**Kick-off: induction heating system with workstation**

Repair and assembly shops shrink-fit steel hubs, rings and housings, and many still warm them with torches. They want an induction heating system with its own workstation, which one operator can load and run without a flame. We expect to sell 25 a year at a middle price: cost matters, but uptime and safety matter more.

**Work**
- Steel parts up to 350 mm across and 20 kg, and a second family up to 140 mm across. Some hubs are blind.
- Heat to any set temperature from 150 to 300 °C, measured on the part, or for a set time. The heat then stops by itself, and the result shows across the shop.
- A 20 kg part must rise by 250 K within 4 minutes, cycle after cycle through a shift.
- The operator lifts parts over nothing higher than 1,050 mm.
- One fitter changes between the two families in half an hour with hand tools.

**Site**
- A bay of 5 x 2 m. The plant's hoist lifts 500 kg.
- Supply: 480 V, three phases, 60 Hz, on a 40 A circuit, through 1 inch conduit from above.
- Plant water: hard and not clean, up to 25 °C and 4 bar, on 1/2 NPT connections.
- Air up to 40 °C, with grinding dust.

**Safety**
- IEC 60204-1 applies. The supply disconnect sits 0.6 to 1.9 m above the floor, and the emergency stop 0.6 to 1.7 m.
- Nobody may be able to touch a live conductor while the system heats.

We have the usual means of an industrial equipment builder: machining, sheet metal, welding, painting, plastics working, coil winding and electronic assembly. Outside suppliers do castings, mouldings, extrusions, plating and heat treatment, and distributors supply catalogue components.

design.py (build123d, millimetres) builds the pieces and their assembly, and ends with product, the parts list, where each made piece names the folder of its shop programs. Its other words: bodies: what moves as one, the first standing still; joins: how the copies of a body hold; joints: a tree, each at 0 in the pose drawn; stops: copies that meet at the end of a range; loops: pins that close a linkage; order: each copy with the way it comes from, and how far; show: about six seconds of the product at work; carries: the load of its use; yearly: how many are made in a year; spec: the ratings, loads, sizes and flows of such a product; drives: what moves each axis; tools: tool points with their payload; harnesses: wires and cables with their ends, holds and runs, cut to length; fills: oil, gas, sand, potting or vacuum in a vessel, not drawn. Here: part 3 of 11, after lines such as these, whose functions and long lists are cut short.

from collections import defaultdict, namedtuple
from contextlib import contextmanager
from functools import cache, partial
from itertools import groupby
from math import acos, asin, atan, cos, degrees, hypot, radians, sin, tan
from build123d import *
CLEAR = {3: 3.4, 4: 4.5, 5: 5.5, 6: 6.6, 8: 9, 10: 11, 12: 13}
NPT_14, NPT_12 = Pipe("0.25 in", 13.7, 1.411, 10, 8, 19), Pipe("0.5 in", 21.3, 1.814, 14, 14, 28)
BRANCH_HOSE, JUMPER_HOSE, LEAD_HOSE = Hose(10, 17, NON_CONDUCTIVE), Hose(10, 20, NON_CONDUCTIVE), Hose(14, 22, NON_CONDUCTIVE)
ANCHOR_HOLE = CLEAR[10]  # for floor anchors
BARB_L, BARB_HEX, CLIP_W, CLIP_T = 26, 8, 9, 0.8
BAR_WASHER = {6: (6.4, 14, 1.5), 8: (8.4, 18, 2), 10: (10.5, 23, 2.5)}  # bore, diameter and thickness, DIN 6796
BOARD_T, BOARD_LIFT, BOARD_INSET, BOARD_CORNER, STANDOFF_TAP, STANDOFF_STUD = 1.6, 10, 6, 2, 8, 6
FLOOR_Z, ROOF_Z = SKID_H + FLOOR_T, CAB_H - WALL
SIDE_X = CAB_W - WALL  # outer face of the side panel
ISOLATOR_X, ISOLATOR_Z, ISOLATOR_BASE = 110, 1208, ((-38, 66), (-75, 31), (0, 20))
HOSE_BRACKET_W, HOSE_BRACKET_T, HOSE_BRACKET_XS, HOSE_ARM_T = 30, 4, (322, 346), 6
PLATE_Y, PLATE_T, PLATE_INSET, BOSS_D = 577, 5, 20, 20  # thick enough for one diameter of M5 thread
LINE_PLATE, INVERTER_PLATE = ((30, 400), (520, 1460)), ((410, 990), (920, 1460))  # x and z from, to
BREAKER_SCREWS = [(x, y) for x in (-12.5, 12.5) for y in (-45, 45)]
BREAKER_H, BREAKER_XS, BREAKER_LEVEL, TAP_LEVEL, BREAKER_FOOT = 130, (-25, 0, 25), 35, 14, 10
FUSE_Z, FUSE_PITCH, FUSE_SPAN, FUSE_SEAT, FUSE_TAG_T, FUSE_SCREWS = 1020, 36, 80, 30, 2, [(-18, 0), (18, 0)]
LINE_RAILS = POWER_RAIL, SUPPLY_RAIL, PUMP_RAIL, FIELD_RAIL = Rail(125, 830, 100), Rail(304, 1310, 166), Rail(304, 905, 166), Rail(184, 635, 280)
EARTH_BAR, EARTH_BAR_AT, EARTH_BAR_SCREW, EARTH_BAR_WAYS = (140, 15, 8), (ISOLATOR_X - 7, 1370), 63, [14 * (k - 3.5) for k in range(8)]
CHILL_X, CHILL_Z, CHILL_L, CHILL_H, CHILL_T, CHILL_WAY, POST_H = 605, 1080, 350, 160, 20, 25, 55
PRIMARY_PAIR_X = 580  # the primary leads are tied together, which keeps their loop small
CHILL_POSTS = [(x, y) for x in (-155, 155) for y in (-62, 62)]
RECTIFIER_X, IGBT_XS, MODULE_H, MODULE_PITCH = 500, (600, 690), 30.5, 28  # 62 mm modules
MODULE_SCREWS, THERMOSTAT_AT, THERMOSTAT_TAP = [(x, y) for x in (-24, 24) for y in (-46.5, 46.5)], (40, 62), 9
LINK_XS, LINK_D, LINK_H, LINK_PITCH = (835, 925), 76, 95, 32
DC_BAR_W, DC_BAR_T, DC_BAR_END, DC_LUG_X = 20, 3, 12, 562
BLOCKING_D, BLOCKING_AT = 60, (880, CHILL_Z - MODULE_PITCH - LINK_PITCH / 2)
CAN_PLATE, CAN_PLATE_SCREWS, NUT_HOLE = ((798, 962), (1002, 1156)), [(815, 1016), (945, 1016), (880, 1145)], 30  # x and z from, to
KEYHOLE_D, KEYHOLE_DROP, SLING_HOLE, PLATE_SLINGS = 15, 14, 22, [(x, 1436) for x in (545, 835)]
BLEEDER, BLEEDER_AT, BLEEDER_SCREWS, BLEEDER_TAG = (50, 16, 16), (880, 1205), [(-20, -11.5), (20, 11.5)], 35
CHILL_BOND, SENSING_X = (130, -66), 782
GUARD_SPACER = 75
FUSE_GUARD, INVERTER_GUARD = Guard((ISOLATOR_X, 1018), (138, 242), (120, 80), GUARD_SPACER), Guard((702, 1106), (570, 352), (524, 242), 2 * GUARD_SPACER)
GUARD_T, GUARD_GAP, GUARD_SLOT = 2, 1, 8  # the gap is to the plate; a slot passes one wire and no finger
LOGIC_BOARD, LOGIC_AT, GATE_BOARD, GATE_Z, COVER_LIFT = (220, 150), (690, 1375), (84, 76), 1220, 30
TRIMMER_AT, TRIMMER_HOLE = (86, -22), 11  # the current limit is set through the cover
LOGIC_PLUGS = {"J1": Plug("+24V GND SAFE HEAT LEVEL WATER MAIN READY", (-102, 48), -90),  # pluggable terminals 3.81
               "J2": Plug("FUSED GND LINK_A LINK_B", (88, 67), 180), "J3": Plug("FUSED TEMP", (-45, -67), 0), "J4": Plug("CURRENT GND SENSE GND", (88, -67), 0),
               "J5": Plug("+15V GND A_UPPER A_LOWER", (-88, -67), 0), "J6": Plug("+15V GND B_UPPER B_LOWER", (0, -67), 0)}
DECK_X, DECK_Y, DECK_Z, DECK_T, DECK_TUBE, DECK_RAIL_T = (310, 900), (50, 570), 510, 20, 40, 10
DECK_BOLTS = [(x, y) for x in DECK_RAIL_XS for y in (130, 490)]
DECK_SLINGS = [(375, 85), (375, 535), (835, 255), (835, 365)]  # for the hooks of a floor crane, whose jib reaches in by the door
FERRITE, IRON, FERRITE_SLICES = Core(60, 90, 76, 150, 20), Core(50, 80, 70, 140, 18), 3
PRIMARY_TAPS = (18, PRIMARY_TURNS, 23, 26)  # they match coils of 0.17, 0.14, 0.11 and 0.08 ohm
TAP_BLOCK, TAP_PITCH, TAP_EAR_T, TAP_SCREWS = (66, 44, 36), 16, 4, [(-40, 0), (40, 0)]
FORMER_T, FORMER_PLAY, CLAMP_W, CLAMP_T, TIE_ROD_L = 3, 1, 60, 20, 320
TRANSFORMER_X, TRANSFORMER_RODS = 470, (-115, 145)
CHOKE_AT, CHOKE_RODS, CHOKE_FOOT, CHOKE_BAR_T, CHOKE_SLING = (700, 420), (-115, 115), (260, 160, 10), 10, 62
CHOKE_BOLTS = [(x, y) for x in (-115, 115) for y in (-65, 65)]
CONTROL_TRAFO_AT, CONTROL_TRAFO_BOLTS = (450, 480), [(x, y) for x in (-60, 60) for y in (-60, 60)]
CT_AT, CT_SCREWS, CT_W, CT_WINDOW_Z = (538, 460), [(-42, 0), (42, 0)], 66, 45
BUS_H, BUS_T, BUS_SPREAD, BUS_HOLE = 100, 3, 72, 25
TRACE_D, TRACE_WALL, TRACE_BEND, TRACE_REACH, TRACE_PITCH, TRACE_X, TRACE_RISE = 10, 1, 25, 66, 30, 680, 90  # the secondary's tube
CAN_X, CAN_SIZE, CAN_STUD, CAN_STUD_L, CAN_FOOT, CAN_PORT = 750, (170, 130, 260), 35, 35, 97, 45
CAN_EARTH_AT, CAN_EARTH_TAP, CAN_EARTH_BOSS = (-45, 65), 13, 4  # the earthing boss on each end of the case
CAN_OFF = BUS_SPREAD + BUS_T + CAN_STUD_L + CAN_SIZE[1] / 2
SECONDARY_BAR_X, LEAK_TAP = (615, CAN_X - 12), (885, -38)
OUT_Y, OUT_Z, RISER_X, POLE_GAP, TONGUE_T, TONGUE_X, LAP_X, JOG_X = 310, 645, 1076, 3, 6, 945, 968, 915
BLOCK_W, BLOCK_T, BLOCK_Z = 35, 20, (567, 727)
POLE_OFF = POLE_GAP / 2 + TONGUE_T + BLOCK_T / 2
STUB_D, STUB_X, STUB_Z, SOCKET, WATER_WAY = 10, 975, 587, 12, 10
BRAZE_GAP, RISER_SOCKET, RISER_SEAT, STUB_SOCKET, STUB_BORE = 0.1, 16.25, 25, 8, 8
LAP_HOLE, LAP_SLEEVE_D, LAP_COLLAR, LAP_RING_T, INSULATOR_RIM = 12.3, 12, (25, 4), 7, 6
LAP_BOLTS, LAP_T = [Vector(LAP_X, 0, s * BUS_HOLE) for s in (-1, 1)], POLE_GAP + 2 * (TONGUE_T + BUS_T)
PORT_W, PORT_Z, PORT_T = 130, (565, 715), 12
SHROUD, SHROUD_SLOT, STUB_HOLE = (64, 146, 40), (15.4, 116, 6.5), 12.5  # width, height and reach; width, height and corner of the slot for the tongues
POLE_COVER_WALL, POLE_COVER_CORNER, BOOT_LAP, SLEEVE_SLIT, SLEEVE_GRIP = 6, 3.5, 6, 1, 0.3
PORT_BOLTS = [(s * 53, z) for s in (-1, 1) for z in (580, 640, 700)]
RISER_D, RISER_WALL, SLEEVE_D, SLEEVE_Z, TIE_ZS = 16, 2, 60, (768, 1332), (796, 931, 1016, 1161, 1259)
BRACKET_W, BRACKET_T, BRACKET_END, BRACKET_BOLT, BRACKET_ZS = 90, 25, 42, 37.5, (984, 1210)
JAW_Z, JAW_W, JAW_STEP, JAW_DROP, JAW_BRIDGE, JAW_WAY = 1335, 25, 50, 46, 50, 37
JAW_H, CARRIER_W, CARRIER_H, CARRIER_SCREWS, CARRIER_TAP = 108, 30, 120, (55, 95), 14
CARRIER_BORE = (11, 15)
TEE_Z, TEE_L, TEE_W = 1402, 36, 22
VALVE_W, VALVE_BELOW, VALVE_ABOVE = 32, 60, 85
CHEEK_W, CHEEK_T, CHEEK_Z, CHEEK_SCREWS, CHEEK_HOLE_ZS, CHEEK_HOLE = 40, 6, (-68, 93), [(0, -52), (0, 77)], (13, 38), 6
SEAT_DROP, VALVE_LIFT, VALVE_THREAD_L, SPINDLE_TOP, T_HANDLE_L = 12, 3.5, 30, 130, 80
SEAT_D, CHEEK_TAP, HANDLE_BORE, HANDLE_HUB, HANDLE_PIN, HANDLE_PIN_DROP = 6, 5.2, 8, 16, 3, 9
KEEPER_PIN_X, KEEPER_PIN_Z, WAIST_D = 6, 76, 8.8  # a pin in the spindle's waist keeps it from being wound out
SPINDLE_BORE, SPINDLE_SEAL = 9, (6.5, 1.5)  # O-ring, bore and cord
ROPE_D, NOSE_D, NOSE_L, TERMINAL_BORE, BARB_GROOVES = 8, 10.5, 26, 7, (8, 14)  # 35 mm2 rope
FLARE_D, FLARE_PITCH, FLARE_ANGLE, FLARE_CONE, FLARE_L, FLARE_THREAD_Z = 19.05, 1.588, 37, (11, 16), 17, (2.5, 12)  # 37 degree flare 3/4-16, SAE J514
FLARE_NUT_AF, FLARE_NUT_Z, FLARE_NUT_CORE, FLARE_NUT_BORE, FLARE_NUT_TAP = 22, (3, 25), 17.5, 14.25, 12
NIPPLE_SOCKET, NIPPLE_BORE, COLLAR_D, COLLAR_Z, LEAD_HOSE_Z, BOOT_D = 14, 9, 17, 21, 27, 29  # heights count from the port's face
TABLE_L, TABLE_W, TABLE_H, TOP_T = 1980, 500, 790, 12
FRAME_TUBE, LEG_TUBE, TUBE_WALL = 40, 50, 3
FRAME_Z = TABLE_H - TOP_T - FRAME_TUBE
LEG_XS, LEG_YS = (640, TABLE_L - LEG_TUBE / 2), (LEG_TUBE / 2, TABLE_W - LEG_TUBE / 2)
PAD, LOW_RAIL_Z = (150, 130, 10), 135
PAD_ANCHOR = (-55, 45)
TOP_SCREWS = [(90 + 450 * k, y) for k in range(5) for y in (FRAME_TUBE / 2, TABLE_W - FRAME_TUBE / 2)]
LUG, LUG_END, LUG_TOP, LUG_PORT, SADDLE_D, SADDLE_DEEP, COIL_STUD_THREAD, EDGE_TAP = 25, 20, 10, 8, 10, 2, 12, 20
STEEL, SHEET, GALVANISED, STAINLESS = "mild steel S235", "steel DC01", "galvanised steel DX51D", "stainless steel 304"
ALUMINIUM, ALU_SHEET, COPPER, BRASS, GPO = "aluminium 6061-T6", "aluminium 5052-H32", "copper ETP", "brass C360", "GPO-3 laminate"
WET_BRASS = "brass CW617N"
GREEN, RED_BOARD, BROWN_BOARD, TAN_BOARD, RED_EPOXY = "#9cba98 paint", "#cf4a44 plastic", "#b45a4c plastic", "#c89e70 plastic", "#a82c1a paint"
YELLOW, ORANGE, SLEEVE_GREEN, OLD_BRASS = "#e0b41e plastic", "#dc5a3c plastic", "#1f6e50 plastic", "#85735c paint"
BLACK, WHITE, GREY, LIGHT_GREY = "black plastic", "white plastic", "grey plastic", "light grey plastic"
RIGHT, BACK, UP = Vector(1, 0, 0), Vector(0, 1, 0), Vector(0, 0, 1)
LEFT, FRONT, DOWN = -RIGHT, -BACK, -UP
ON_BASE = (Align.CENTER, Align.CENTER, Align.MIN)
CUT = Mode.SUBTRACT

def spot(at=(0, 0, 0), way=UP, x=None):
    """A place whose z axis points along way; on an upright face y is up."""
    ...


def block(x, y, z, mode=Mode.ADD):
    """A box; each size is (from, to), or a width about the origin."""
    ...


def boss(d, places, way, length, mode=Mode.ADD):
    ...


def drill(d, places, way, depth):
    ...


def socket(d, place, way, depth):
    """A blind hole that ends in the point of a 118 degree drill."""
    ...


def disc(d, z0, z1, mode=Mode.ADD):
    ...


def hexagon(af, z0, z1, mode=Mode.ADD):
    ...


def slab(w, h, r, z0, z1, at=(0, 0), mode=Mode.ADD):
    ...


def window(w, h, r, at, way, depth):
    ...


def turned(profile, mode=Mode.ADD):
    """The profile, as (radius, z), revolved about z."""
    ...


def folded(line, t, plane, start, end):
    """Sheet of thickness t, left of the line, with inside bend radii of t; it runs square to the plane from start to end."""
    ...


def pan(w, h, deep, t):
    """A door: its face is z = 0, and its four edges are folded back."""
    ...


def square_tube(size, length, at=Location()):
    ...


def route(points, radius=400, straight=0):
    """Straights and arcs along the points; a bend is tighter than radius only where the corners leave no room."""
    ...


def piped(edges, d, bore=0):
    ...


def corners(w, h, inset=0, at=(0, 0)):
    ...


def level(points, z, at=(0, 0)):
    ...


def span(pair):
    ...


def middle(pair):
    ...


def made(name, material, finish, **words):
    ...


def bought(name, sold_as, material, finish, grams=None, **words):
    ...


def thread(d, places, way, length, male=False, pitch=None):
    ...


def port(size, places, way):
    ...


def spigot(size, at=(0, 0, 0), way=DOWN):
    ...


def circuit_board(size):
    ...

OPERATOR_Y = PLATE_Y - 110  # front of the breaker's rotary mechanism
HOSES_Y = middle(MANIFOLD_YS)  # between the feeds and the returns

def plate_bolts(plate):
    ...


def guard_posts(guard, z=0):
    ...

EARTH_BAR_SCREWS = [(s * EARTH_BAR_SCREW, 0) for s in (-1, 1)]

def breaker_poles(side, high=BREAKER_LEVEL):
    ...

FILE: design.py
@bought("Main breaker", "moulded-case breaker 3-pole 40 A 480 V with rotary mechanism and control wire lugs", "BMC", "dark grey plastic", 1100)
def make_main_breaker():
    with BuildPart() as breaker:
        block(76, BREAKER_H, (0, 70))
        block(70, 74, (70, PLATE_Y - OPERATOR_Y))
        for side in (-1, 1):
            drill(7.5, breaker_poles(side), FRONT * side, 14)
            drill(9, [(x, y - 8 * side, z) for x, y, z in breaker_poles(side, 70)], DOWN, 20)  # over the clamping screws
        drill(5, breaker_poles(-1, TAP_LEVEL), BACK, 10)
        drill(CLEAR[5], level(BREAKER_SCREWS, 0), UP, BREAKER_FOOT)
        drill(11, level(BREAKER_SCREWS, BREAKER_FOOT), UP, 70)
        disc(11.6, PLATE_Y - OPERATOR_Y - 26, PLATE_Y - OPERATOR_Y, CUT)
    return breaker.part


FUSE_STUDS = [(k * FUSE_PITCH, s * FUSE_SPAN / 2) for k in (-1, 0, 1) for s in (-1, 1)]


@bought("Fuse base", "fuse base 3-pole for bolted fuses, 80 mm centres", "BMC", BLACK, 380, threads=thread(6, level(FUSE_STUDS, FUSE_SEAT), UP, 17, True))
def make_fuse_base():
    with BuildPart() as base:
        block(3 * FUSE_PITCH, FUSE_SPAN + 24, (0, 12))
        boss(20, level(FUSE_STUDS, 0), UP, FUSE_SEAT)
        boss(6, level(FUSE_STUDS, FUSE_SEAT), UP, 17)
        drill(CLEAR[5], level(FUSE_SCREWS, 0), UP, 12)
    return base.part


@bought("Fast fuse", "semiconductor fuse 50 A 690 V, bolted tags", "ceramic steatite", WHITE, 70)
def make_fast_fuse():
    with BuildPart() as fuse:
        boss(21, [(0, -25, 1)], BACK, 50)
        block(15, FUSE_SPAN + 16, (0, FUSE_TAG_T))
        drill(CLEAR[6], [(0, s * FUSE_SPAN / 2, 0) for s in (-1, 1)], UP, FUSE_TAG_T)
    return fuse.part


@made("Earth bar", COPPER, "copper")
def make_earth_bar():
    with BuildPart() as bar:
        Box(*EARTH_BAR, align=ON_BASE)
        drill(CLEAR[5], level(EARTH_BAR_SCREWS, 0), UP, EARTH_BAR[2])
        drill(5, [(x, 0, 0) for x in EARTH_BAR_WAYS], UP, EARTH_BAR[2])
    return bar.part


BOARDS = [("Logic board", LOGIC_BOARD, LOGIC_AT), *[("Gate board", GATE_BOARD, (x, GATE_Z)) for x in IGBT_XS]]


FILM_CANS = [*((x, CHILL_Z + MODULE_PITCH / 2) for x in LINK_XS), BLOCKING_AT]
FOOT_SCREWS, KEYHOLE_SCREWS = (plate_bolts(INVERTER_PLATE)[k::2] for k in (0, 1))


@made("Capacitor plate", GALVANISED, "zinc steel")
def make_capacitor_plate():
    with BuildPart() as plate:  # it comes out to the front with the three film capacitors and their nuts
        block(*CAN_PLATE, (0, PLATE_T))
        drill(CLEAR[12], level(FILM_CANS, 0), UP, PLATE_T)
        drill(CLEAR[5], level(CAN_PLATE_SCREWS, 0), UP, PLATE_T)
    return plate.part


@made("Inverter plate", GALVANISED, "zinc steel")
def make_inverter_plate():
    with BuildPart() as plate:
        block(*INVERTER_PLATE, (-PLATE_T, 0))
        drill(CLEAR[8], level(plate_bolts(INVERTER_PLATE), 0) + level(CHILL_POSTS, 0, (CHILL_X, CHILL_Z)), DOWN, PLATE_T)
        for x, y in KEYHOLE_SCREWS:  # keyholes: the plate hangs on its upper screws while the lower ones go in
            block((x - CLEAR[8] / 2, x + CLEAR[8] / 2), (y - KEYHOLE_DROP, y), (-PLATE_T, 0), CUT)
            drill(KEYHOLE_D, [(x, y - KEYHOLE_DROP, 0)], DOWN, PLATE_T)
        drill(SLING_HOLE, level(PLATE_SLINGS, 0), DOWN, PLATE_T)
        drill(NUT_HOLE, level(FILM_CANS, 0), DOWN, PLATE_T)
        drill(5, guard_posts(INVERTER_GUARD) + level(CAN_PLATE_SCREWS, 0), DOWN, PLATE_T)
        drill(3, [p for _, size, at in BOARDS for p in level(corners(*size, BOARD_INSET), 0, at)] + level(BLEEDER_SCREWS, 0, BLEEDER_AT), DOWN, PLATE_T)
    return plate.part


@bought("Insulator post", "busbar insulator 55 high M8", "BMC", "red plastic", 95, threads=thread(8, [(0, 0, 0)], UP, 15) + thread(8, [(0, 0, POST_H)], DOWN, 15))
def make_insulator_post():
    with BuildPart() as post:
        turned([(0, 15), (4, 15), (4, 0), (15, 0), (19, POST_H / 2), (15, POST_H), (4, POST_H), (4, POST_H - 15), (0, POST_H - 15)])
    return post.part


CHILL_CROSS = CHILL_L / 2 - 45  # the cross drilling that joins the two water ways
CHILL_MOUTHS, CHILL_WAY_L = [(-CHILL_L / 2, s * CHILL_WAY, CHILL_T / 2) for s in (-1, 1)], CHILL_L / 2 + CHILL_CROSS + 6
CHILL_PLUG = (CHILL_CROSS, CHILL_H / 2, CHILL_T / 2)
CHILL_TAPS = [(module - CHILL_X + x, y) for module in (RECTIFIER_X, *IGBT_XS) for x, y in MODULE_SCREWS]


@made("Chill plate", COPPER, "copper")
def make_chill_plate():
    with BuildPart() as plate:
        Box(CHILL_L, CHILL_H, CHILL_T, align=ON_BASE)
        drill(WATER_WAY, CHILL_MOUTHS, RIGHT, CHILL_WAY_L)
        drill(NPT_14.d, CHILL_MOUTHS, RIGHT, NPT_14.grip + 1)
        drill(NPT_14.bore, [CHILL_PLUG], FRONT, CHILL_H / 2 + CHILL_WAY)
        drill(NPT_14.d, [CHILL_PLUG], FRONT, NPT_14.grip + 1)
        drill(CLEAR[8], level(CHILL_POSTS, 0), UP, CHILL_T)
        drill(6, level([*CHILL_TAPS, CHILL_BOND], 0), UP, CHILL_T)
        drill(4, [(*THERMOSTAT_AT, CHILL_T)], DOWN, THERMOSTAT_TAP)
    return plate.part


THERMOSTAT_H = 12


@bought("Thermostat", "bimetal thermostat, opens at 70 C, 24 V, M4 stud, with leads", "brass", "nickel", 12, threads=thread(4, [(0, 0, 0)], DOWN, 6, True))
def make_thermostat():
    with BuildPart() as thermostat:
        turned([(0, -6), (2, -6), (2, 0), (7.5, 0), (7.5, THERMOSTAT_H), (0, THERMOSTAT_H)])
        hexagon(16, 0, 4)
    return thermostat.part


IGBT_POLES = [(0, k * MODULE_PITCH) for k in (-1, 0, 1)]  # output, minus, plus
RECTIFIER_POLES = [(-14, k * MODULE_PITCH) for k in (-1, 0, 1)] + [(14, s * MODULE_PITCH) for s in (-1, 1)]  # three phases, minus, plus
GATE_TABS, GATE_TAB_H = [(x, 48, 20) for x in (-10.5, -3.5, 3.5, 10.5)], 8  # gate and emitter of the upper switch, and of the lower


def power_module(poles):
    slab(61.4, 106.4, 4, 0, 6)
    block(61.4, 78, (6, 24))
    boss(16, level(poles, 24), UP, MODULE_H - 24)
    drill(6, level(poles, MODULE_H), DOWN, 12)
    drill(6.4, level(MODULE_SCREWS, 0), UP, 6)


@bought("IGBT module", "IGBT half-bridge module 62 mm, 1200 V 200 A", "PBT-GF30 V0", LIGHT_GREY, 310, threads=thread(6, level(IGBT_POLES, MODULE_H), DOWN, 12))
def make_igbt_module():
    with BuildPart() as module:
        power_module(IGBT_POLES)
        block(30, (39, 53), (6, 20))
        with Locations(*GATE_TABS):
            Box(2.8, 0.5, GATE_TAB_H, align=ON_BASE)
    return module.part


@bought("Rectifier", "six-diode bridge module 1600 V 100 A", "PBT-GF30 V0", LIGHT_GREY, 270, threads=thread(6, level(RECTIFIER_POLES, MODULE_H), DOWN, 12))
def make_rectifier():
    with BuildPart() as module:
        power_module(RECTIFIER_POLES)
    return module.part


LINK_POLES, DC_BAR_Z = [(0, s * LINK_PITCH / 2) for s in (-1, 1)], POST_H + CHILL_T + MODULE_H
FILM_CAN_H = DC_BAR_Z - PLATE_T
FILM_CAN_THREADS = thread(12, [(0, 0, 0)], DOWN, 16, True) + thread(6, level(LINK_POLES, FILM_CAN_H), DOWN, 11)


def film_can(d):
    disc(d, 0, LINK_H)
    disc(12, -16, 0)
    boss(14, level(LINK_POLES, LINK_H), UP, FILM_CAN_H - LINK_H)
    drill(6, level(LINK_POLES, FILM_CAN_H), DOWN, 11)


@bought("Link capacitor", "film capacitor 250 uF 1100 V, 76 x 95", "aluminium", "aluminium", 560, threads=FILM_CAN_THREADS)
def make_link_capacitor():
    with BuildPart() as capacitor:
        film_can(LINK_D)
    return capacitor.part


@bought("Blocking capacitor", "film capacitor 60 uF 1100 V 50 A, 60 x 95", "aluminium", "aluminium", 360, threads=FILM_CAN_THREADS)
def make_blocking_capacitor():
    with BuildPart() as capacitor:  # in series with the primary, it keeps direct current from saturating the ferrite; 0.18 ohm at 15 kHz
        film_can(BLOCKING_D)
    return capacitor.part


@bought("Bleed resistor", "wire-wound resistor 22 kohm 50 W 1250 V in a finned aluminium case", "aluminium", "#c8a850 paint", 32)
def make_bleed_resistor():
    long, wide, high = BLEEDER
    with BuildPart() as resistor:  # it takes 19 W, and drains the link from 650 V to 50 V in 28 seconds
        block(long, wide, (0, high))
        with Locations((0, 0, high)), GridLocations(0, 4, 1, 3):
            Box(long, 2, 4, mode=CUT)
        for at in BLEEDER_SCREWS:
            slab(10, 9, 1, 0, 2, at=at)
        boss(2.5, [(-BLEEDER_TAG, 0, high / 2)], RIGHT, 2 * BLEEDER_TAG)
        drill(CLEAR[3], level(BLEEDER_SCREWS, 0), UP, 2)
    return resistor.part


def dc_bar(feed_x, side):
    block((feed_x - DC_BAR_END, LINK_XS[1] + DC_BAR_END), DC_BAR_W, (0, DC_BAR_T))
    holes = [(x, 0) for x in (feed_x, *IGBT_XS)] + [(x, side * (LINK_PITCH - MODULE_PITCH) / 2) for x in LINK_XS]
    drill(CLEAR[6], level(holes, 0), UP, DC_BAR_T)


@made("Plus bar", COPPER, "tin")
def make_plus_bar():
    with BuildPart() as bar:
        dc_bar(RECTIFIER_X + RECTIFIER_POLES[4][0], 1)
    return bar.part


@made("Minus bar", COPPER, "tin")
def make_minus_bar():
    with BuildPart() as bar:  # the choke lies between it and the rectifier
        dc_bar(DC_LUG_X, -1)
    return bar.part


@made("Bridge bar", COPPER, "tin")
def make_bridge_bar():
    with BuildPart() as bar:  # from the second half-bridge to the blocking capacitor
        block((IGBT_XS[1] - DC_BAR_END, BLOCKING_AT[0] + DC_BAR_END), DC_BAR_W, (0, DC_BAR_T))
        drill(CLEAR[6], [(x, 0, 0) for x in (IGBT_XS[1], BLOCKING_AT[0])], UP, DC_BAR_T)
    return bar.part


@bought("Snubber", "snubber capacitor 1 uF 1200 V with tabs", "PBT-GF30 V0", "#c8a028 plastic", 55)
def make_snubber():
    with BuildPart() as snubber:
        block((12, 42), 44, (1, 32))
        with GridLocations(0, MODULE_PITCH, 1, 2):
            block((-8, 30), 14, (0, 1))
            disc(CLEAR[6], 0, 1, CUT)
    return snubber.part


@made("Logic board", "FR4", "green plastic")
def make_logic_board():
    with BuildPart() as board:  # resonance tracking, power setting and trips
        circuit_board(LOGIC_BOARD)
    return board.part


@made("Gate board", "FR4", "green plastic")
def make_gate_board():
    with BuildPart() as board:  # two isolated gate drivers
        circuit_board(GATE_BOARD)
    return board.part


@made("Board cover", "PC", "clear")
def make_board_cover():
    with BuildPart() as cover:
        slab(*LOGIC_BOARD, 4, 0, 2)
        drill(CLEAR[3], level(corners(*LOGIC_BOARD, BOARD_INSET), 0), UP, 2)
        drill(TRIMMER_HOLE, [(*TRIMMER_AT, 0)], UP, 2)
    return cover.part


def guard_hood(guard, notches):
    """Its face is z = 0; the walls are bent hot, and cemented at the corners. A notch is given by its wall, its place on the plate, its width and its heights above the plate."""
    top = guard.high + GUARD_T
    pan(*guard.size, top - GUARD_GAP, GUARD_T)
    drill(CLEAR[5], level(corners(*guard.posts), 0), DOWN, GUARD_T)
    for wall, at, wide, heights in notches:
        x, y = (wall.X * guard.size[0] / 2, at - guard.at[1]) if wall.X else (at - guard.at[0], wall.Y * guard.size[1] / 2)
        window(wide, span(heights), GUARD_GAP, (x, y, middle(heights) - top), -wall, GUARD_T)


@made("Fuse guard", "PC", "clear")
def make_fuse_guard():
    with BuildPart() as hood:  # the breaker, the contactor and the duct stand before its notches
        guard_hood(FUSE_GUARD, [(BACK, ISOLATOR_X, 66, (0, 44)), (FRONT, POWER_RAIL.x, 74, (0, 64)), (RIGHT, 1093, 24, (0, 32)), (RIGHT, 945, 24, (0, 32))])
    return hood.part


@made("Inverter guard", "PC", "clear")
def make_inverter_guard():
    keyholes = [(wall, at, *size) for wall, at in ((LEFT, CHILL_Z), (FRONT, CT_AT[0])) for size in ((GUARD_SLOT, (0, DC_BAR_Z)), (18, (DC_BAR_Z - 8.5, DC_BAR_Z + 12.5)))]
    below = [(FRONT, PRIMARY_PAIR_X, 32, (0, 20)), (FRONT, CHILL_X + CHILL_BOND[0], GUARD_SLOT, (0, POST_H + CHILL_T + 10)), (FRONT, SENSING_X, 20, (0, 20))]
    above = [(BACK, LOGIC_AT[0] + LOGIC_PLUGS[ref].at[0], 20, (0, 23)) for ref in ("J3", "J4", "J5", "J6")]
    with BuildPart() as hood:  # keeps fingers off the bars and the gate boards while the link drains
        guard_hood(INVERTER_GUARD, [(LEFT, CHILL_Z, 2 * CHILL_WAY + BRANCH_HOSE.d + 3, (0, POST_H + CHILL_T)), *keyholes, *below, *above])
    return hood.part


@bought("Guard spacer", "insulating hexagon spacer M5 x 75, male and female", "PA6-GF30", BLACK, threads=thread(5, [(0, 0, GUARD_SPACER)], DOWN, 10) + thread(5, [(0, 0, 0)], DOWN, 8, True))
def make_guard_spacer():
    with BuildPart() as spacer:
        hexagon(10, 0, GUARD_SPACER)
        disc(5, -8, 0)
        disc(5, GUARD_SPACER - 10, GUARD_SPACER, CUT)
    return spacer.part


# ================================================================ cabinet: choke and resonant circuit
def core_height(core):
    return core.window_h + 2 * core.leg


def leg_offset(core):
    return (core.window_w + core.leg) / 2


def core_half(core, slices=1):
    block(core.window_w + 2 * core.leg, core.deep / slices, (0, core_height(core) / 2))
    block(core.window_w, core.deep, (core.leg, core_height(core) / 2), CUT)


def wound(core, inner, outer, z0, z1):
    """A layer round one leg, from inner to outer off its faces."""
    slab(core.leg + 2 * outer, core.deep + 2 * outer, outer + 2, z0, z1)
    slab(core.leg + 2 * inner, core.deep + 2 * inner, inner + 2, z0, z1, mode=CUT)


@made("Choke core", "electrical steel M400-50A", "blackened steel")
def make_choke_core():
    with BuildPart() as core:
        core_half(IRON)
    return core.part


@made("Choke gap", "G10 laminate", TAN_BOARD)
def make_choke_gap():
    with BuildPart() as gap:
        Box(IRON.leg, IRON.deep, 2, align=ON_BASE)
    return gap.part


@made("Choke former", "insulation winding", TAN_BOARD)
def make_choke_former():
    with BuildPart() as former:
        wound(IRON, FORMER_PLAY, FORMER_PLAY + FORMER_T, 0, IRON.window_h)
    return former.part


@made("Choke winding", "copper winding", "copper")
def make_choke_winding():
    with BuildPart() as winding:  # the two are in series, 4.5 mH
        wound(IRON, FORMER_PLAY + FORMER_T, IRON.build, 10, IRON.window_h - 10)
    return winding.part


@made("Choke foot", STEEL, "zinc steel", threads=thread(8, [(x, 0, 0) for x in CHOKE_RODS], UP, CHOKE_FOOT[2]))
def make_choke_foot():
    with BuildPart() as foot:
        slab(*CHOKE_FOOT[:2], 6, 0, CHOKE_FOOT[2])
        drill(CLEAR[8], level(CHOKE_BOLTS, 0), UP, CHOKE_FOOT[2])
        drill(8, [(x, 0, 0) for x in CHOKE_RODS], UP, CHOKE_FOOT[2])
    return foot.part


def clamp_bar(rods, wide, thick):
    slab(span(rods) + 30, wide, 6, 0, thick, at=(middle(rods), 0))
    drill(CLEAR[8], [(x, 0, 0) for x in rods], UP, thick)


@made("Choke clamp", STEEL, "zinc steel")
def make_choke_clamp():
    with BuildPart() as clamp:
        clamp_bar(CHOKE_RODS, CLAMP_W, CHOKE_BAR_T)
        slab(2 * SLING_HOLE, 2 * (CHOKE_SLING + SLING_HOLE), 12, 0, CHOKE_BAR_T)  # two ears take the crane's hooks
        drill(SLING_HOLE, [(0, s * CHOKE_SLING, 0) for s in (-1, 1)], UP, CHOKE_BAR_T)
    return clamp.part

TRAFO_POLES = [(14 * k, 12, 135) for k in range(-2, 3)]


@bought("Control transformer", "control transformer 480 V to 120 V, 500 VA, with secondary fuse and earthing link", "steel", "dark grey paint", 8500)
def make_control_transformer():
    with BuildPart() as transformer:
        block(140, 140, (0, 3))
        block(135, 60, (3, 125))
        slab(90, 104, 14, 28, 100)
        block(90, 24, (125, 145))
        drill(5, TRAFO_POLES, FRONT, 8)
        drill(CLEAR[6], level(CONTROL_TRAFO_BOLTS, 0), UP, 3)
    return transformer.part


@made("Deck leg", STEEL, GREEN)
def make_deck_leg():
    with BuildPart() as leg:
        square_tube(DECK_TUBE, DECK_Z - DECK_T - DECK_RAIL_T - FLOOR_Z)
    return leg.part


@made("Deck rail", STEEL, GREEN)
def make_deck_rail():
    with BuildPart() as rail:
        block(DECK_TUBE, DECK_Y, (0, DECK_RAIL_T))
        drill(8, [(0, y, 0) for _, y in DECK_BOLTS[:2]], UP, DECK_RAIL_T)
    return rail.part


CAN_BOLTS = [(CAN_X + i * CAN_FOOT, OUT_Y + j * CAN_OFF) for i in (-1, 1) for j in (-1, 1)]
DECK_TAPS = level(CAN_BOLTS, 0) + [(TRANSFORMER_X + x, OUT_Y, 0) for x in TRANSFORMER_RODS]
DECK_SMALL_TAPS = level(CT_SCREWS, 0, CT_AT) + [(x, HOSES_Y, 0) for x in HOSE_BRACKET_XS]


@made("Deck", GPO, RED_BOARD, threads=thread(8, DECK_TAPS, DOWN, DECK_T) + thread(5, DECK_SMALL_TAPS, DOWN, DECK_T))
def make_deck():
    with BuildPart() as deck:
        block(DECK_X, DECK_Y, (-DECK_T, 0))
        drill(CLEAR[8], level(DECK_BOLTS, 0), DOWN, DECK_T)
        drill(SLING_HOLE, level(DECK_SLINGS, 0), DOWN, DECK_T)
        drill(8, DECK_TAPS, DOWN, DECK_T)
        drill(5, DECK_SMALL_TAPS, DOWN, DECK_T)
    return deck.part


@made("Transformer core", "ceramic ferrite MnZn", "dark grey plastic")
def make_transformer_core():
    with BuildPart() as core:
        core_half(FERRITE, FERRITE_SLICES)
    return core.part


@made("Transformer former", "insulation winding", TAN_BOARD)
def make_transformer_former():
    with BuildPart() as former:
        wound(FERRITE, FORMER_PLAY, FORMER_PLAY + FORMER_T, 0, FERRITE.window_h)
    return former.part


@made("Primary winding", "copper winding", "copper")
def make_primary_winding():
    with BuildPart() as winding:  # litz wire with taps, under one fine turn that senses its volts
        wound(FERRITE, FORMER_PLAY + FORMER_T, FERRITE.build, 15, FERRITE.window_h - 15)
    return winding.part


@made("Secondary bar", COPPER, "copper")
def make_secondary_bar():
    with BuildPart() as bar:  # one is silver brazed to each end of the secondary, and bolted to a capacitor
        block(SECONDARY_BAR_X, BUS_T, BUS_H)
        drill(CLEAR[10], [(CAN_X - CAN_STUD, -BUS_T / 2, s * BUS_HOLE) for s in (-1, 1)], BACK, BUS_T)
    return bar.part


def trace_path():
    """Twice round the primary winding, with both ends turned up."""
    side, end, z = BUS_SPREAD + BUS_T + TRACE_D / 2, TRACE_X - TRANSFORMER_X, TRACE_PITCH / 2
    inner, outer = (leg_offset(FERRITE) + s * TRACE_REACH for s in (-1, 1))
    return route([(end, side, TRACE_RISE), (end, side, z), (inner, side, z), (inner, -side, z), (outer, -side, z),
                  (outer, side, -z), (inner, side, -z), (inner, -side, -z), (end, -side, -z), (end, -side, TRACE_RISE)], TRACE_BEND)


@made("Secondary tube", COPPER, "copper")
def make_secondary_tube():
    with BuildPart() as tube:  # two turns of 350 A, with the water inside
        piped(trace_path(), TRACE_D, TRACE_D - 2 * TRACE_WALL)
    return tube.part


@made("Transformer clamp", GPO, RED_BOARD)
def make_transformer_clamp():
    with BuildPart() as clamp:
        clamp_bar(TRANSFORMER_RODS, FERRITE.deep, CLAMP_T)
        drill(5, [(leg_offset(FERRITE) + x, -FERRITE.deep / 2, CLAMP_T / 2) for x, _ in TAP_SCREWS], BACK, EDGE_TAP)
    return clamp.part


PRIMARY_RIM = (FERRITE.deep + FORMER_PLAY + FORMER_T + FERRITE.build) / 2  # from the leg's middle to where the leads leave the winding


def tap_poles(side):
    return [(TAP_PITCH * (k - (len(PRIMARY_TAPS) - 1) / 2), side * TAP_BLOCK[1] / 2, PRIMARY_RIM - FERRITE.deep / 2) for k in range(len(PRIMARY_TAPS))]


@bought("Tap block", "finger-safe terminal block 4-pole 25 mm2, 1000 V 100 A, with ears", "PA6-GF30 V0", LIGHT_GREY, 140)
def make_tap_block():
    with BuildPart() as body:  # its screws face the door; the second primary lead goes on the tap that suits the coil
        Box(*TAP_BLOCK, align=ON_BASE)
        slab(2 * TAP_SCREWS[1][0] + 14, CLAMP_T, 3, 0, TAP_EAR_T)
        drill(CLEAR[5], level(TAP_SCREWS, 0), UP, TAP_EAR_T)
        for side in (-1, 1):
            drill(8, tap_poles(side), FRONT * side, 16)
            drill(8, [(x, y / 2, TAP_BLOCK[2]) for x, y, _ in tap_poles(side)], DOWN, 10)  # over the clamping screws
    return body.part


CAN = "water-cooled tuning capacitor 16 uF 500 V 500 A, 25 kHz"
CAN_STUDS = [(x, CAN_SIZE[1] / 2 + CAN_STUD_L, z) for x, z in corners(2 * CAN_STUD, 2 * BUS_HOLE, at=(0, OUT_Z - DECK_Z))]
CAN_PORTS = [(s * CAN_PORT, 0, CAN_SIZE[2]) for s in (-1, 1)]
CAN_EARTHS = {s: (s * (CAN_SIZE[0] / 2 + CAN_EARTH_BOSS), *CAN_EARTH_AT) for s in (-1, 1)}


@bought("Tuning capacitor", CAN, "aluminium", "aluminium", 8500,
        threads=port(NPT_14, CAN_PORTS, DOWN) + [each for s, at in CAN_EARTHS.items() for each in thread(6, [at], LEFT * s, CAN_EARTH_TAP)])
def make_tuning_capacitor():
    with BuildPart() as can:
        slab(*CAN_SIZE[:2], 8, 0, CAN_SIZE[2])
        block(2 * CAN_FOOT + 22, 60, (0, 4))
        drill(CLEAR[8], [(s * CAN_FOOT, 0, 0) for s in (-1, 1)], UP, 4)
        drill(NPT_14.d, CAN_PORTS, DOWN, NPT_14.grip + 1)
        drill(NPT_14.bore, CAN_PORTS, DOWN, CAN_SIZE[2] - 30)
        drill(WATER_WAY, [(-CAN_PORT - 6, 0, 30)], RIGHT, 2 * CAN_PORT + 12)
        for s, at in CAN_EARTHS.items():
            boss(14, [at], LEFT * s, CAN_EARTH_BOSS)
            drill(6, [at], LEFT * s, CAN_EARTH_TAP)
    return can.part


@bought("Capacitor studs", CAN, "porcelain", "#d8cfb4 plastic", 600, threads=thread(10, CAN_STUDS, FRONT, 20))
def make_capacitor_studs():
    with BuildPart() as studs:
        block(120, (CAN_SIZE[1] / 2, CAN_SIZE[1] / 2 + 5), (OUT_Z - DECK_Z - 50, OUT_Z - DECK_Z + 50))
        boss(22, CAN_STUDS, FRONT, CAN_STUD_L)
        boss(36, [Vector(p) + FRONT * 8 for p in CAN_STUDS], FRONT, CAN_STUD_L - 8)
        drill(10, CAN_STUDS, FRONT, 20)
    return studs.part


@made("Link bar", COPPER, "copper")
def make_link_bar():
    near = POLE_GAP / 2 + TONGUE_T
    with BuildPart() as bar:
        folded([(CAN_X + 12, BUS_SPREAD), (JOG_X, BUS_SPREAD), (JOG_X, near), (LAP_X + 20, near)], BUS_T, Plane.XY, -BUS_H / 2, BUS_H / 2)
        drill(CLEAR[10], [(CAN_X + CAN_STUD, BUS_SPREAD, s * BUS_HOLE) for s in (-1, 1)], BACK, BUS_T)
        drill(LAP_HOLE, LAP_BOLTS, BACK, LAP_T / 2)
        drill(5, [(LEAK_TAP[0], BUS_SPREAD, LEAK_TAP[1])], BACK, BUS_T)
    return bar.part


@bought("Current transformer", "current transformer 100 A, 50 kHz, window 26", "PC V0", BLACK, 300)
def make_current_transformer():
    with BuildPart() as transformer:
        block(100, 30, (0, 5))
        block(CT_W, 30, (5, 80))
        drill(26, [(0, -15, CT_WINDOW_Z)], BACK, 30)
        drill(CLEAR[5], level(CT_SCREWS, 0), UP, 5)
    return transformer.part


# ================================================================ cabinet: output port, riser and clamp head
# the poles carry 550 V at resonance: outside the cabinet they lie under shroud, cover, boots and epoxy, and end at the blocks
TONGUE_END = RISER_X + BLOCK_W / 2 - POLE_COVER_WALL - INSULATOR_RIM


@made("Port plate", "phenolic laminate", "#4a2c1a plastic")
def make_port_plate():
    wide, high, reach = SHROUD
    with BuildPart() as plate:  # its shroud shuts in the tongues and the water stubs, up to the blocks
        slab(PORT_W, span(PORT_Z), 10, 0, PORT_T, at=(0, middle(PORT_Z)))
        slab(wide, high, 6, 0, reach, at=(0, middle(PORT_Z)))
        slab(*SHROUD_SLOT, 0, reach, at=(0, OUT_Z), mode=CUT)
        drill(STUB_HOLE, [(s * POLE_OFF, STUB_Z, 0) for s in (-1, 1)], UP, reach)
        drill(CLEAR[6], level(PORT_BOLTS, 0), UP, PORT_T)
    return plate.part


@made("Output tongue", COPPER, "copper")
def make_output_tongue():
    with BuildPart() as tongue:
        block((TONGUE_X, TONGUE_END), TONGUE_T, BUS_H)
        drill(LAP_HOLE, [p + FRONT * (TONGUE_T / 2) for p in LAP_BOLTS], BACK, TONGUE_T)
    return tongue.part


@made("Pole insulator", "G10 laminate", WHITE)
def make_pole_insulator():
    with BuildPart() as sheet:
        block((JOG_X - 10, TONGUE_END + INSULATOR_RIM), POLE_GAP, BUS_H + 2 * INSULATOR_RIM)
        drill(LAP_HOLE, [p + FRONT * (POLE_GAP / 2) for p in LAP_BOLTS], BACK, POLE_GAP)
    return sheet.part


@made("Pole cover", GPO, "#a82c1a plastic")
def make_pole_cover():
    with BuildPart() as cover:  # it fills the gap between the blocks, over the edges of the tongues
        block(BLOCK_W, POLE_GAP + 2 * TONGUE_T, BLOCK_Z)
        window(2 * (BLOCK_W - POLE_COVER_WALL), BUS_H + 2 * (INSULATOR_RIM + POLE_COVER_CORNER), POLE_COVER_CORNER, (-BLOCK_W / 2, -POLE_OFF, OUT_Z), BACK, 2 * POLE_OFF)
    return cover.part


@made("Insulating bush", "G10 laminate", "#c8cc9c plastic")
def make_insulating_bush():
    with BuildPart() as bush:  # it takes a bolt through both poles, and ends inside the insulating ring
        disc(LAP_COLLAR[0], 0, LAP_COLLAR[1])
        disc(LAP_SLEEVE_D, 0.5 - LAP_T - LAP_COLLAR[1], 0)
        Hole(BAR_WASHER[8][0] / 2)
    return bush.part


@made("Insulating ring", "G10 laminate", "#c8cc9c plastic")
def make_insulating_ring():
    with BuildPart() as ring:
        disc(LAP_COLLAR[0], 0, LAP_RING_T)
        disc(LAP_HOLE, 0, LAP_COLLAR[1], CUT)
        Hole(BAR_WASHER[8][0] / 2)
    return ring.part


@made("Output block", COPPER, RED_EPOXY)
def make_output_block():
    with BuildPart() as output:
        block(BLOCK_W, BLOCK_T, BLOCK_Z)
        disc(WATER_WAY, *BLOCK_Z, CUT)
        socket(RISER_SOCKET, UP * BLOCK_Z[1], DOWN, RISER_SEAT)
        socket(NIPPLE_SOCKET, UP * BLOCK_Z[0], UP, STUB_SOCKET)
        socket(STUB_D + BRAZE_GAP, (-BLOCK_W / 2, 0, STUB_Z), RIGHT, STUB_SOCKET)
        drill(STUB_BORE, [(-BLOCK_W / 2, 0, STUB_Z)], RIGHT, BLOCK_W / 2)
    return output.part


@made("Water stub", COPPER, "copper")
def make_water_stub():
    with BuildPart() as stub:
        disc(STUB_D, 0, RISER_X - BLOCK_W / 2 + STUB_SOCKET - STUB_X)
        Hole(STUB_BORE / 2)
    return stub.part


@made("Riser tube", "G10 laminate", "#c8908c plastic")
def make_riser_tube():
    with BuildPart() as tube:  # it insulates the head from the output: only its water, 1 Mohm at 50 uS/cm, joins them
        disc(RISER_D, 0, JAW_Z - BLOCK_Z[1] + 2 * RISER_SEAT)
        Hole(RISER_D / 2 - RISER_WALL)
    return tube.part


def slit_sleeve(edges, d, tube, off):
    """It is wrapped round two tubes, which lie off to either side of its middle, and cable ties draw it tight on them."""
    with BuildSketch(Plane(edges[0] @ 0, off, edges[0] % 0)) as section:
        Circle(d / 2)
        Circle(off.length + tube / 2 - SLEEVE_GRIP, mode=CUT)
        Rectangle(SLEEVE_SLIT, d, align=(Align.CENTER, Align.MIN), mode=CUT)
    sweep(section.sketch, Wire(edges))


@bought("Riser sleeve", "slit rubber hose 51 x 60", "rubber EPDM", SLEEVE_GREEN)
def make_riser_sleeve():
    with BuildPart() as sleeve:
        slit_sleeve(route([UP * z for z in SLEEVE_Z]), SLEEVE_D, RISER_D, BACK * POLE_OFF)
    return sleeve.part


def jaw():
    """One side of the head, which is not live; the bypass water runs up from the riser and along the bridge."""
    half = JAW_W / 2
    with BuildSketch(Plane.XZ) as outline:
        Polygon((-half, 0), (JAW_STEP - half, 0), (JAW_STEP - half, -JAW_DROP), (JAW_STEP + half, -JAW_DROP), (JAW_STEP + half, JAW_H),
                (JAW_STEP - half, JAW_H), (JAW_STEP - half, JAW_BRIDGE), (half, JAW_BRIDGE), (half, JAW_H), (-half, JAW_H), align=None)
        fillet([v for v in outline.vertices() if 0 < v.X < JAW_STEP and -1 < v.Y < JAW_H - 1], 5.5)
    extrude(outline.sketch, BLOCK_T / 2, both=True)
    socket(RISER_SOCKET, (0, 0, 0), UP, RISER_SEAT)
    disc(WATER_WAY, 0, JAW_WAY + 5, CUT)
    drill(NPT_14.bore, [(JAW_STEP + half, 0, JAW_WAY)], LEFT, JAW_STEP + half)
    drill(NPT_14.d, [(JAW_STEP + half, 0, JAW_WAY)], LEFT, NPT_14.grip + 1)
    drill(6, [(JAW_STEP + half, 0, z) for z in CARRIER_SCREWS], LEFT, CARRIER_TAP)


JAW_PORT, JAW_FOOT_PORT = JAW_STEP - 12, JAW_STEP - 2


@made("Front jaw", COPPER, RED_EPOXY)
def make_front_jaw():
    with BuildPart() as front:
        jaw()
        drill(NPT_14.d, [(JAW_PORT, -BLOCK_T / 2, JAW_WAY)], BACK, NPT_14.grip + 1)
    return front.part


@made("Rear jaw", COPPER, RED_EPOXY)
def make_rear_jaw():
    with BuildPart() as rear:
        jaw()
        drill(WATER_WAY, [(JAW_FOOT_PORT, 0, -JAW_DROP)], UP, JAW_DROP + JAW_WAY + 5)
        drill(NPT_14.d, [(JAW_FOOT_PORT, 0, -JAW_DROP)], UP, NPT_14.grip + 1)
    return rear.part


@made("Valve carrier", "G10 laminate", "#a39c98 plastic")
def make_valve_carrier():
    with BuildPart() as carrier:
        block((0, CARRIER_W), 2 * POLE_OFF + BLOCK_T, (JAW_H - CARRIER_H, JAW_H))
        with Locations(*[spot((CARRIER_W, s * POLE_OFF, z), RIGHT) for s in (-1, 1) for z in CARRIER_SCREWS]):
            CounterBoreHole(CLEAR[6] / 2, CARRIER_BORE[0] / 2, CARRIER_BORE[1])
        drill(NPT_14.d, [(CARRIER_W, 0, TEE_Z - JAW_Z)], LEFT, NPT_14.grip + 1)
    return carrier.part


@bought("Head tee", "brass branch tee 1/4 NPT, one run blind", "brass", "nickel",
        threads=spigot(NPT_14) + spigot(NPT_14, (0, 0, TEE_L), UP) + port(NPT_14, [(-TEE_W / 2, 0, TEE_L / 2)], RIGHT))
def make_head_tee():
    with BuildPart() as tee:
        slab(TEE_W, TEE_W, 3, 0, TEE_L)
        disc(NPT_14.d, -NPT_14.grip, TEE_L + NPT_14.grip)
        disc(NPT_14.bore, TEE_L / 2, TEE_L + NPT_14.grip, CUT)
        drill(NPT_14.d, [(-TEE_W / 2, 0, TEE_L / 2)], RIGHT, NPT_14.grip + 6)
    return tee.part


@made("Bypass body", WET_BRASS, "#3c1018 paint", threads=thread(12, [(0, 0, VALVE_ABOVE)], DOWN, VALVE_THREAD_L))
def make_bypass_body():
    side = LEFT * (VALVE_W / 2)
    with BuildPart() as body:
        block(VALVE_W, VALVE_W, (-VALVE_BELOW, VALVE_ABOVE))
        disc(12, VALVE_ABOVE - VALVE_THREAD_L, VALVE_ABOVE, CUT)
        disc(SPINDLE_BORE, -SEAT_DROP, VALVE_ABOVE, CUT)
        disc(SEAT_D, -VALVE_BELOW, 0, CUT)
        disc(NPT_14.d, -VALVE_BELOW, NPT_14.grip + 1 - VALVE_BELOW, CUT)
        drill(NPT_14.d, [side], RIGHT, NPT_14.grip + 1)
        drill(NPT_14.bore, [side], RIGHT, VALVE_W / 2)
        for way in (FRONT, BACK):
            drill(4, [way * (VALVE_W / 2) + (x, 0, z) for x, z in CHEEK_SCREWS], -way, CHEEK_TAP)
        drill(HANDLE_PIN, [(KEEPER_PIN_X, -VALVE_W / 2, KEEPER_PIN_Z)], BACK, VALVE_W)
    return body.part


@made("Valve cheek", "phenolic laminate", "#3c1018 plastic")
def make_valve_cheek():
    with BuildPart() as cheek:  # one on each side keeps the hand off the valve
        with BuildSketch(Plane.XZ):
            with Locations((0, middle(CHEEK_Z))):
                SlotOverall(span(CHEEK_Z), CHEEK_W, rotation=90)
            with Locations(*CHEEK_SCREWS):
                Circle(CLEAR[4] / 2, mode=CUT)
            with Locations(*[(0, z) for z in CHEEK_HOLE_ZS]):
                Circle(CHEEK_HOLE / 2, mode=CUT)
        extrude(amount=CHEEK_T / 2, both=True)
    return cheek.part


SPINDLE_THREAD_Z, SPINDLE_SEAL_Z, SPINDLE_SHOULDER = VALVE_ABOVE - VALVE_THREAD_L + 8, 30, SPINDLE_TOP - HANDLE_HUB
WAIST_Z = (KEEPER_PIN_Z - HANDLE_PIN / 2, KEEPER_PIN_Z + HANDLE_PIN / 2 + VALVE_LIFT + 0.5)


@made("Bypass spindle", "stainless steel 303", "stainless", threads=thread(12, [(0, 0, SPINDLE_SHOULDER)], DOWN, SPINDLE_SHOULDER - SPINDLE_THREAD_Z, True))
def make_bypass_spindle():
    seat = VALVE_LIFT - SEAT_DROP  # where the cone is as wide as the seat's bore
    r, groove, end = SPINDLE_BORE / 2 - 0.05, SPINDLE_SEAL[0] / 2, HANDLE_BORE / 2 - 0.02
    with BuildPart() as spindle:
        turned([(0, seat - 2), (SEAT_D / 2 - 1, seat - 2), (SEAT_D / 2 + 0.5, seat + 1), (SEAT_D / 2 + 0.5, 11), (r, 14), (r, SPINDLE_SEAL_Z - 1), (groove, SPINDLE_SEAL_Z - 1),
                (groove, SPINDLE_SEAL_Z + 1), (r, SPINDLE_SEAL_Z + 1), (r, SPINDLE_THREAD_Z - 1.5), (6, SPINDLE_THREAD_Z),
                (6, WAIST_Z[0]), (WAIST_D / 2, WAIST_Z[0]), (WAIST_D / 2, WAIST_Z[1]), (6, WAIST_Z[1]), (6, SPINDLE_SHOULDER - 1.2), (4.8, SPINDLE_SHOULDER),
                (end, SPINDLE_SHOULDER), (end, SPINDLE_TOP - 0.5), (end - 0.5, SPINDLE_TOP), (0, SPINDLE_TOP)])
        drill(HANDLE_PIN, [(-HANDLE_BORE, 0, SPINDLE_TOP - HANDLE_PIN_DROP)], RIGHT, 2 * HANDLE_BORE)
    return spindle.part


@bought("Bypass handle", "T-handle 80 with steel bush, bore 8, cross hole 3", "PA6", BLACK, 45)
def make_bypass_handle():
    with BuildPart() as handle:
        slab(T_HANDLE_L, 22, 9, -4, 13)
        fillet(handle.edges().group_by(Axis.Z)[-1], 4)
        turned([(0, -HANDLE_HUB), (11, -HANDLE_HUB), (20, -4), (0, -4)])
        turned([(0, 1), (HANDLE_BORE / 2, 1), (HANDLE_BORE / 2, 0.5 - HANDLE_HUB), (HANDLE_BORE / 2 + 0.5, -HANDLE_HUB), (0, -HANDLE_HUB)], CUT)
        drill(HANDLE_PIN, [(-T_HANDLE_L / 2, 0, -HANDLE_PIN_DROP)], RIGHT, T_HANDLE_L)
    return handle.part


def riser_clamp(x0, x1):
    block((x0, x1), BRACKET_W, BRACKET_T)
    disc(SLEEVE_D, -BRACKET_T / 2, BRACKET_T / 2, CUT)
    drill(CLEAR[6], [(x0, s * BRACKET_BOLT, 0) for s in (-1, 1)], RIGHT, x1 - x0)


@made("Riser bracket", "acetal (POM)", "#e6e0d2 plastic")
def make_riser_bracket():
    with BuildPart() as bracket:
        riser_clamp(SIDE_X - RISER_X, -0.5)
    return bracket.part


@made("Bracket cap", "acetal (POM)", "#e6e0d2 plastic")
def make_bracket_cap():
    with BuildPart() as cap:
        riser_clamp(0.5, BRACKET_END)
    return cap.part


STEM_L = BARB_L + NOSE_L  # what a lead's hose covers of its terminal
NOSE_Z = LEAD_HOSE_Z + STEM_L


def on_flare(d):
    """Radius and height of the place where the cone has this diameter."""
    return d / 2, FLARE_L - (d - FLARE_CONE[0]) / 2 / tan(radians(FLARE_ANGLE))


@made("Flare nipple", WET_BRASS, "brass", threads=thread(FLARE_D, [UP * FLARE_THREAD_Z[0]], UP, span(FLARE_THREAD_Z), True, FLARE_PITCH))
def make_flare_nipple():
    foot, neck, (low, high) = (NIPPLE_SOCKET - BRAZE_GAP) / 2, FLARE_CONE[1] / 2, FLARE_THREAD_Z
    with BuildPart() as nipple:  # brazed in; its bare cone seals the water and carries the current, with no sealant
        turned([(0, -STUB_SOCKET), (foot, -STUB_SOCKET), (foot, 0), (neck, 0), (neck, low), (FLARE_D / 2, low), (FLARE_D / 2, high), *map(on_flare, FLARE_CONE[::-1]), (0, FLARE_L)])
        Hole(NIPPLE_BORE / 2)
    return nipple.part


@made("Flare nut", WET_BRASS, "brass", threads=thread(FLARE_D, [UP * FLARE_NUT_Z[0]], UP, FLARE_NUT_TAP, pitch=FLARE_PITCH))
def make_flare_nut():
    low, high = FLARE_NUT_Z
    with BuildPart() as nut:  # it swivels behind the terminal's collar, so that a lead comes off without being twisted
        hexagon(FLARE_NUT_AF, low, high)
        disc(FLARE_NUT_BORE, low, high, CUT)
        disc(FLARE_NUT_CORE, low, COLLAR_Z, CUT)
        disc(FLARE_D, low, low + FLARE_NUT_TAP, CUT)
    return nut.part


@made("Lead terminal", WET_BRASS, "brass")
def make_lead_terminal():
    barb, barb_end, mouth = LEAD_HOSE.bore / 2, LEAD_HOSE_Z + BARB_L, on_flare(FLARE_CONE[1])
    with BuildPart() as terminal:  # the rope is soldered into the nose, and the water leaves by the cross hole
        turned([on_flare(0), mouth, (COLLAR_D / 2, mouth[1]), (COLLAR_D / 2, COLLAR_Z), (barb, COLLAR_Z), (barb, barb_end - 3),
                (barb - 1, barb_end), (NOSE_D / 2, barb_end), (NOSE_D / 2, NOSE_Z), (0, NOSE_Z)])
        for z in (LEAD_HOSE_Z + groove for groove in BARB_GROOVES):
            turned([(barb - 0.5, z), (barb, z), (barb, z + 3), (barb - 0.5, z + 3)], CUT)
        disc(TERMINAL_BORE, 0, NOSE_Z - SOCKET - 5, CUT)
        disc(ROPE_D + BRAZE_GAP, NOSE_Z - SOCKET, NOSE_Z, CUT)
        drill(6, [(-NOSE_D, 0, barb_end + 4)], RIGHT, 2 * NOSE_D)
    return terminal.part


@bought("Terminal boot", "insulating boot for a 22 mm hexagon, silicone", "silicone", ORANGE, 9)
def make_terminal_boot():
    with BuildPart() as boot:  # it covers the live nut, laps the hose's end, and is rolled back for the spanner
        disc(BOOT_D, 0, LEAD_HOSE_Z + BOOT_LAP)
        chamfer(boot.edges().sort_by(Axis.Z)[-1], 2)
        hexagon(FLARE_NUT_AF, 0, LEAD_HOSE_Z, CUT)
        Hole(LEAD_HOSE.d / 2)
    return boot.part


# ================================================================ table
# the frame is aluminium: the large coil's field leaves 80 W in it, where steel would take 1.4 kW or more
@made("Foot pad", ALUMINIUM, GREEN)
def make_foot_pad():
    with BuildPart() as pad:
        slab(*PAD[:2], 5, 0, PAD[2])
        disc(12, 0, PAD[2], CUT)  # vents the leg
        drill(ANCHOR_HOLE, [(*PAD_ANCHOR, 0)], UP, PAD[2])
    return pad.part


@made("Table leg", ALUMINIUM, GREEN)
def make_table_leg():
    with BuildPart() as leg:
        square_tube(LEG_TUBE, FRAME_Z - PAD[2])
    return leg.part


@made("Low rail", ALUMINIUM, GREEN)
def make_low_rail():
    with BuildPart() as rail:
        square_tube(LEG_TUBE, span(LEG_XS) - LEG_TUBE)
    return rail.part


@made("Low cross rail", ALUMINIUM, GREEN)
def make_low_cross_rail():
    with BuildPart() as rail:
        square_tube(LEG_TUBE, span(LEG_YS) - LEG_TUBE)
    return rail.part


@made("Top rail", ALUMINIUM, GREEN)
def make_top_rail():
    with BuildPart() as rail:
        square_tube(FRAME_TUBE, TABLE_L, spot(way=RIGHT))
        drill(5, [(x, 0, FRAME_TUBE / 2) for x, _ in TOP_SCREWS[::2]], DOWN, TUBE_WALL)
    return rail.part
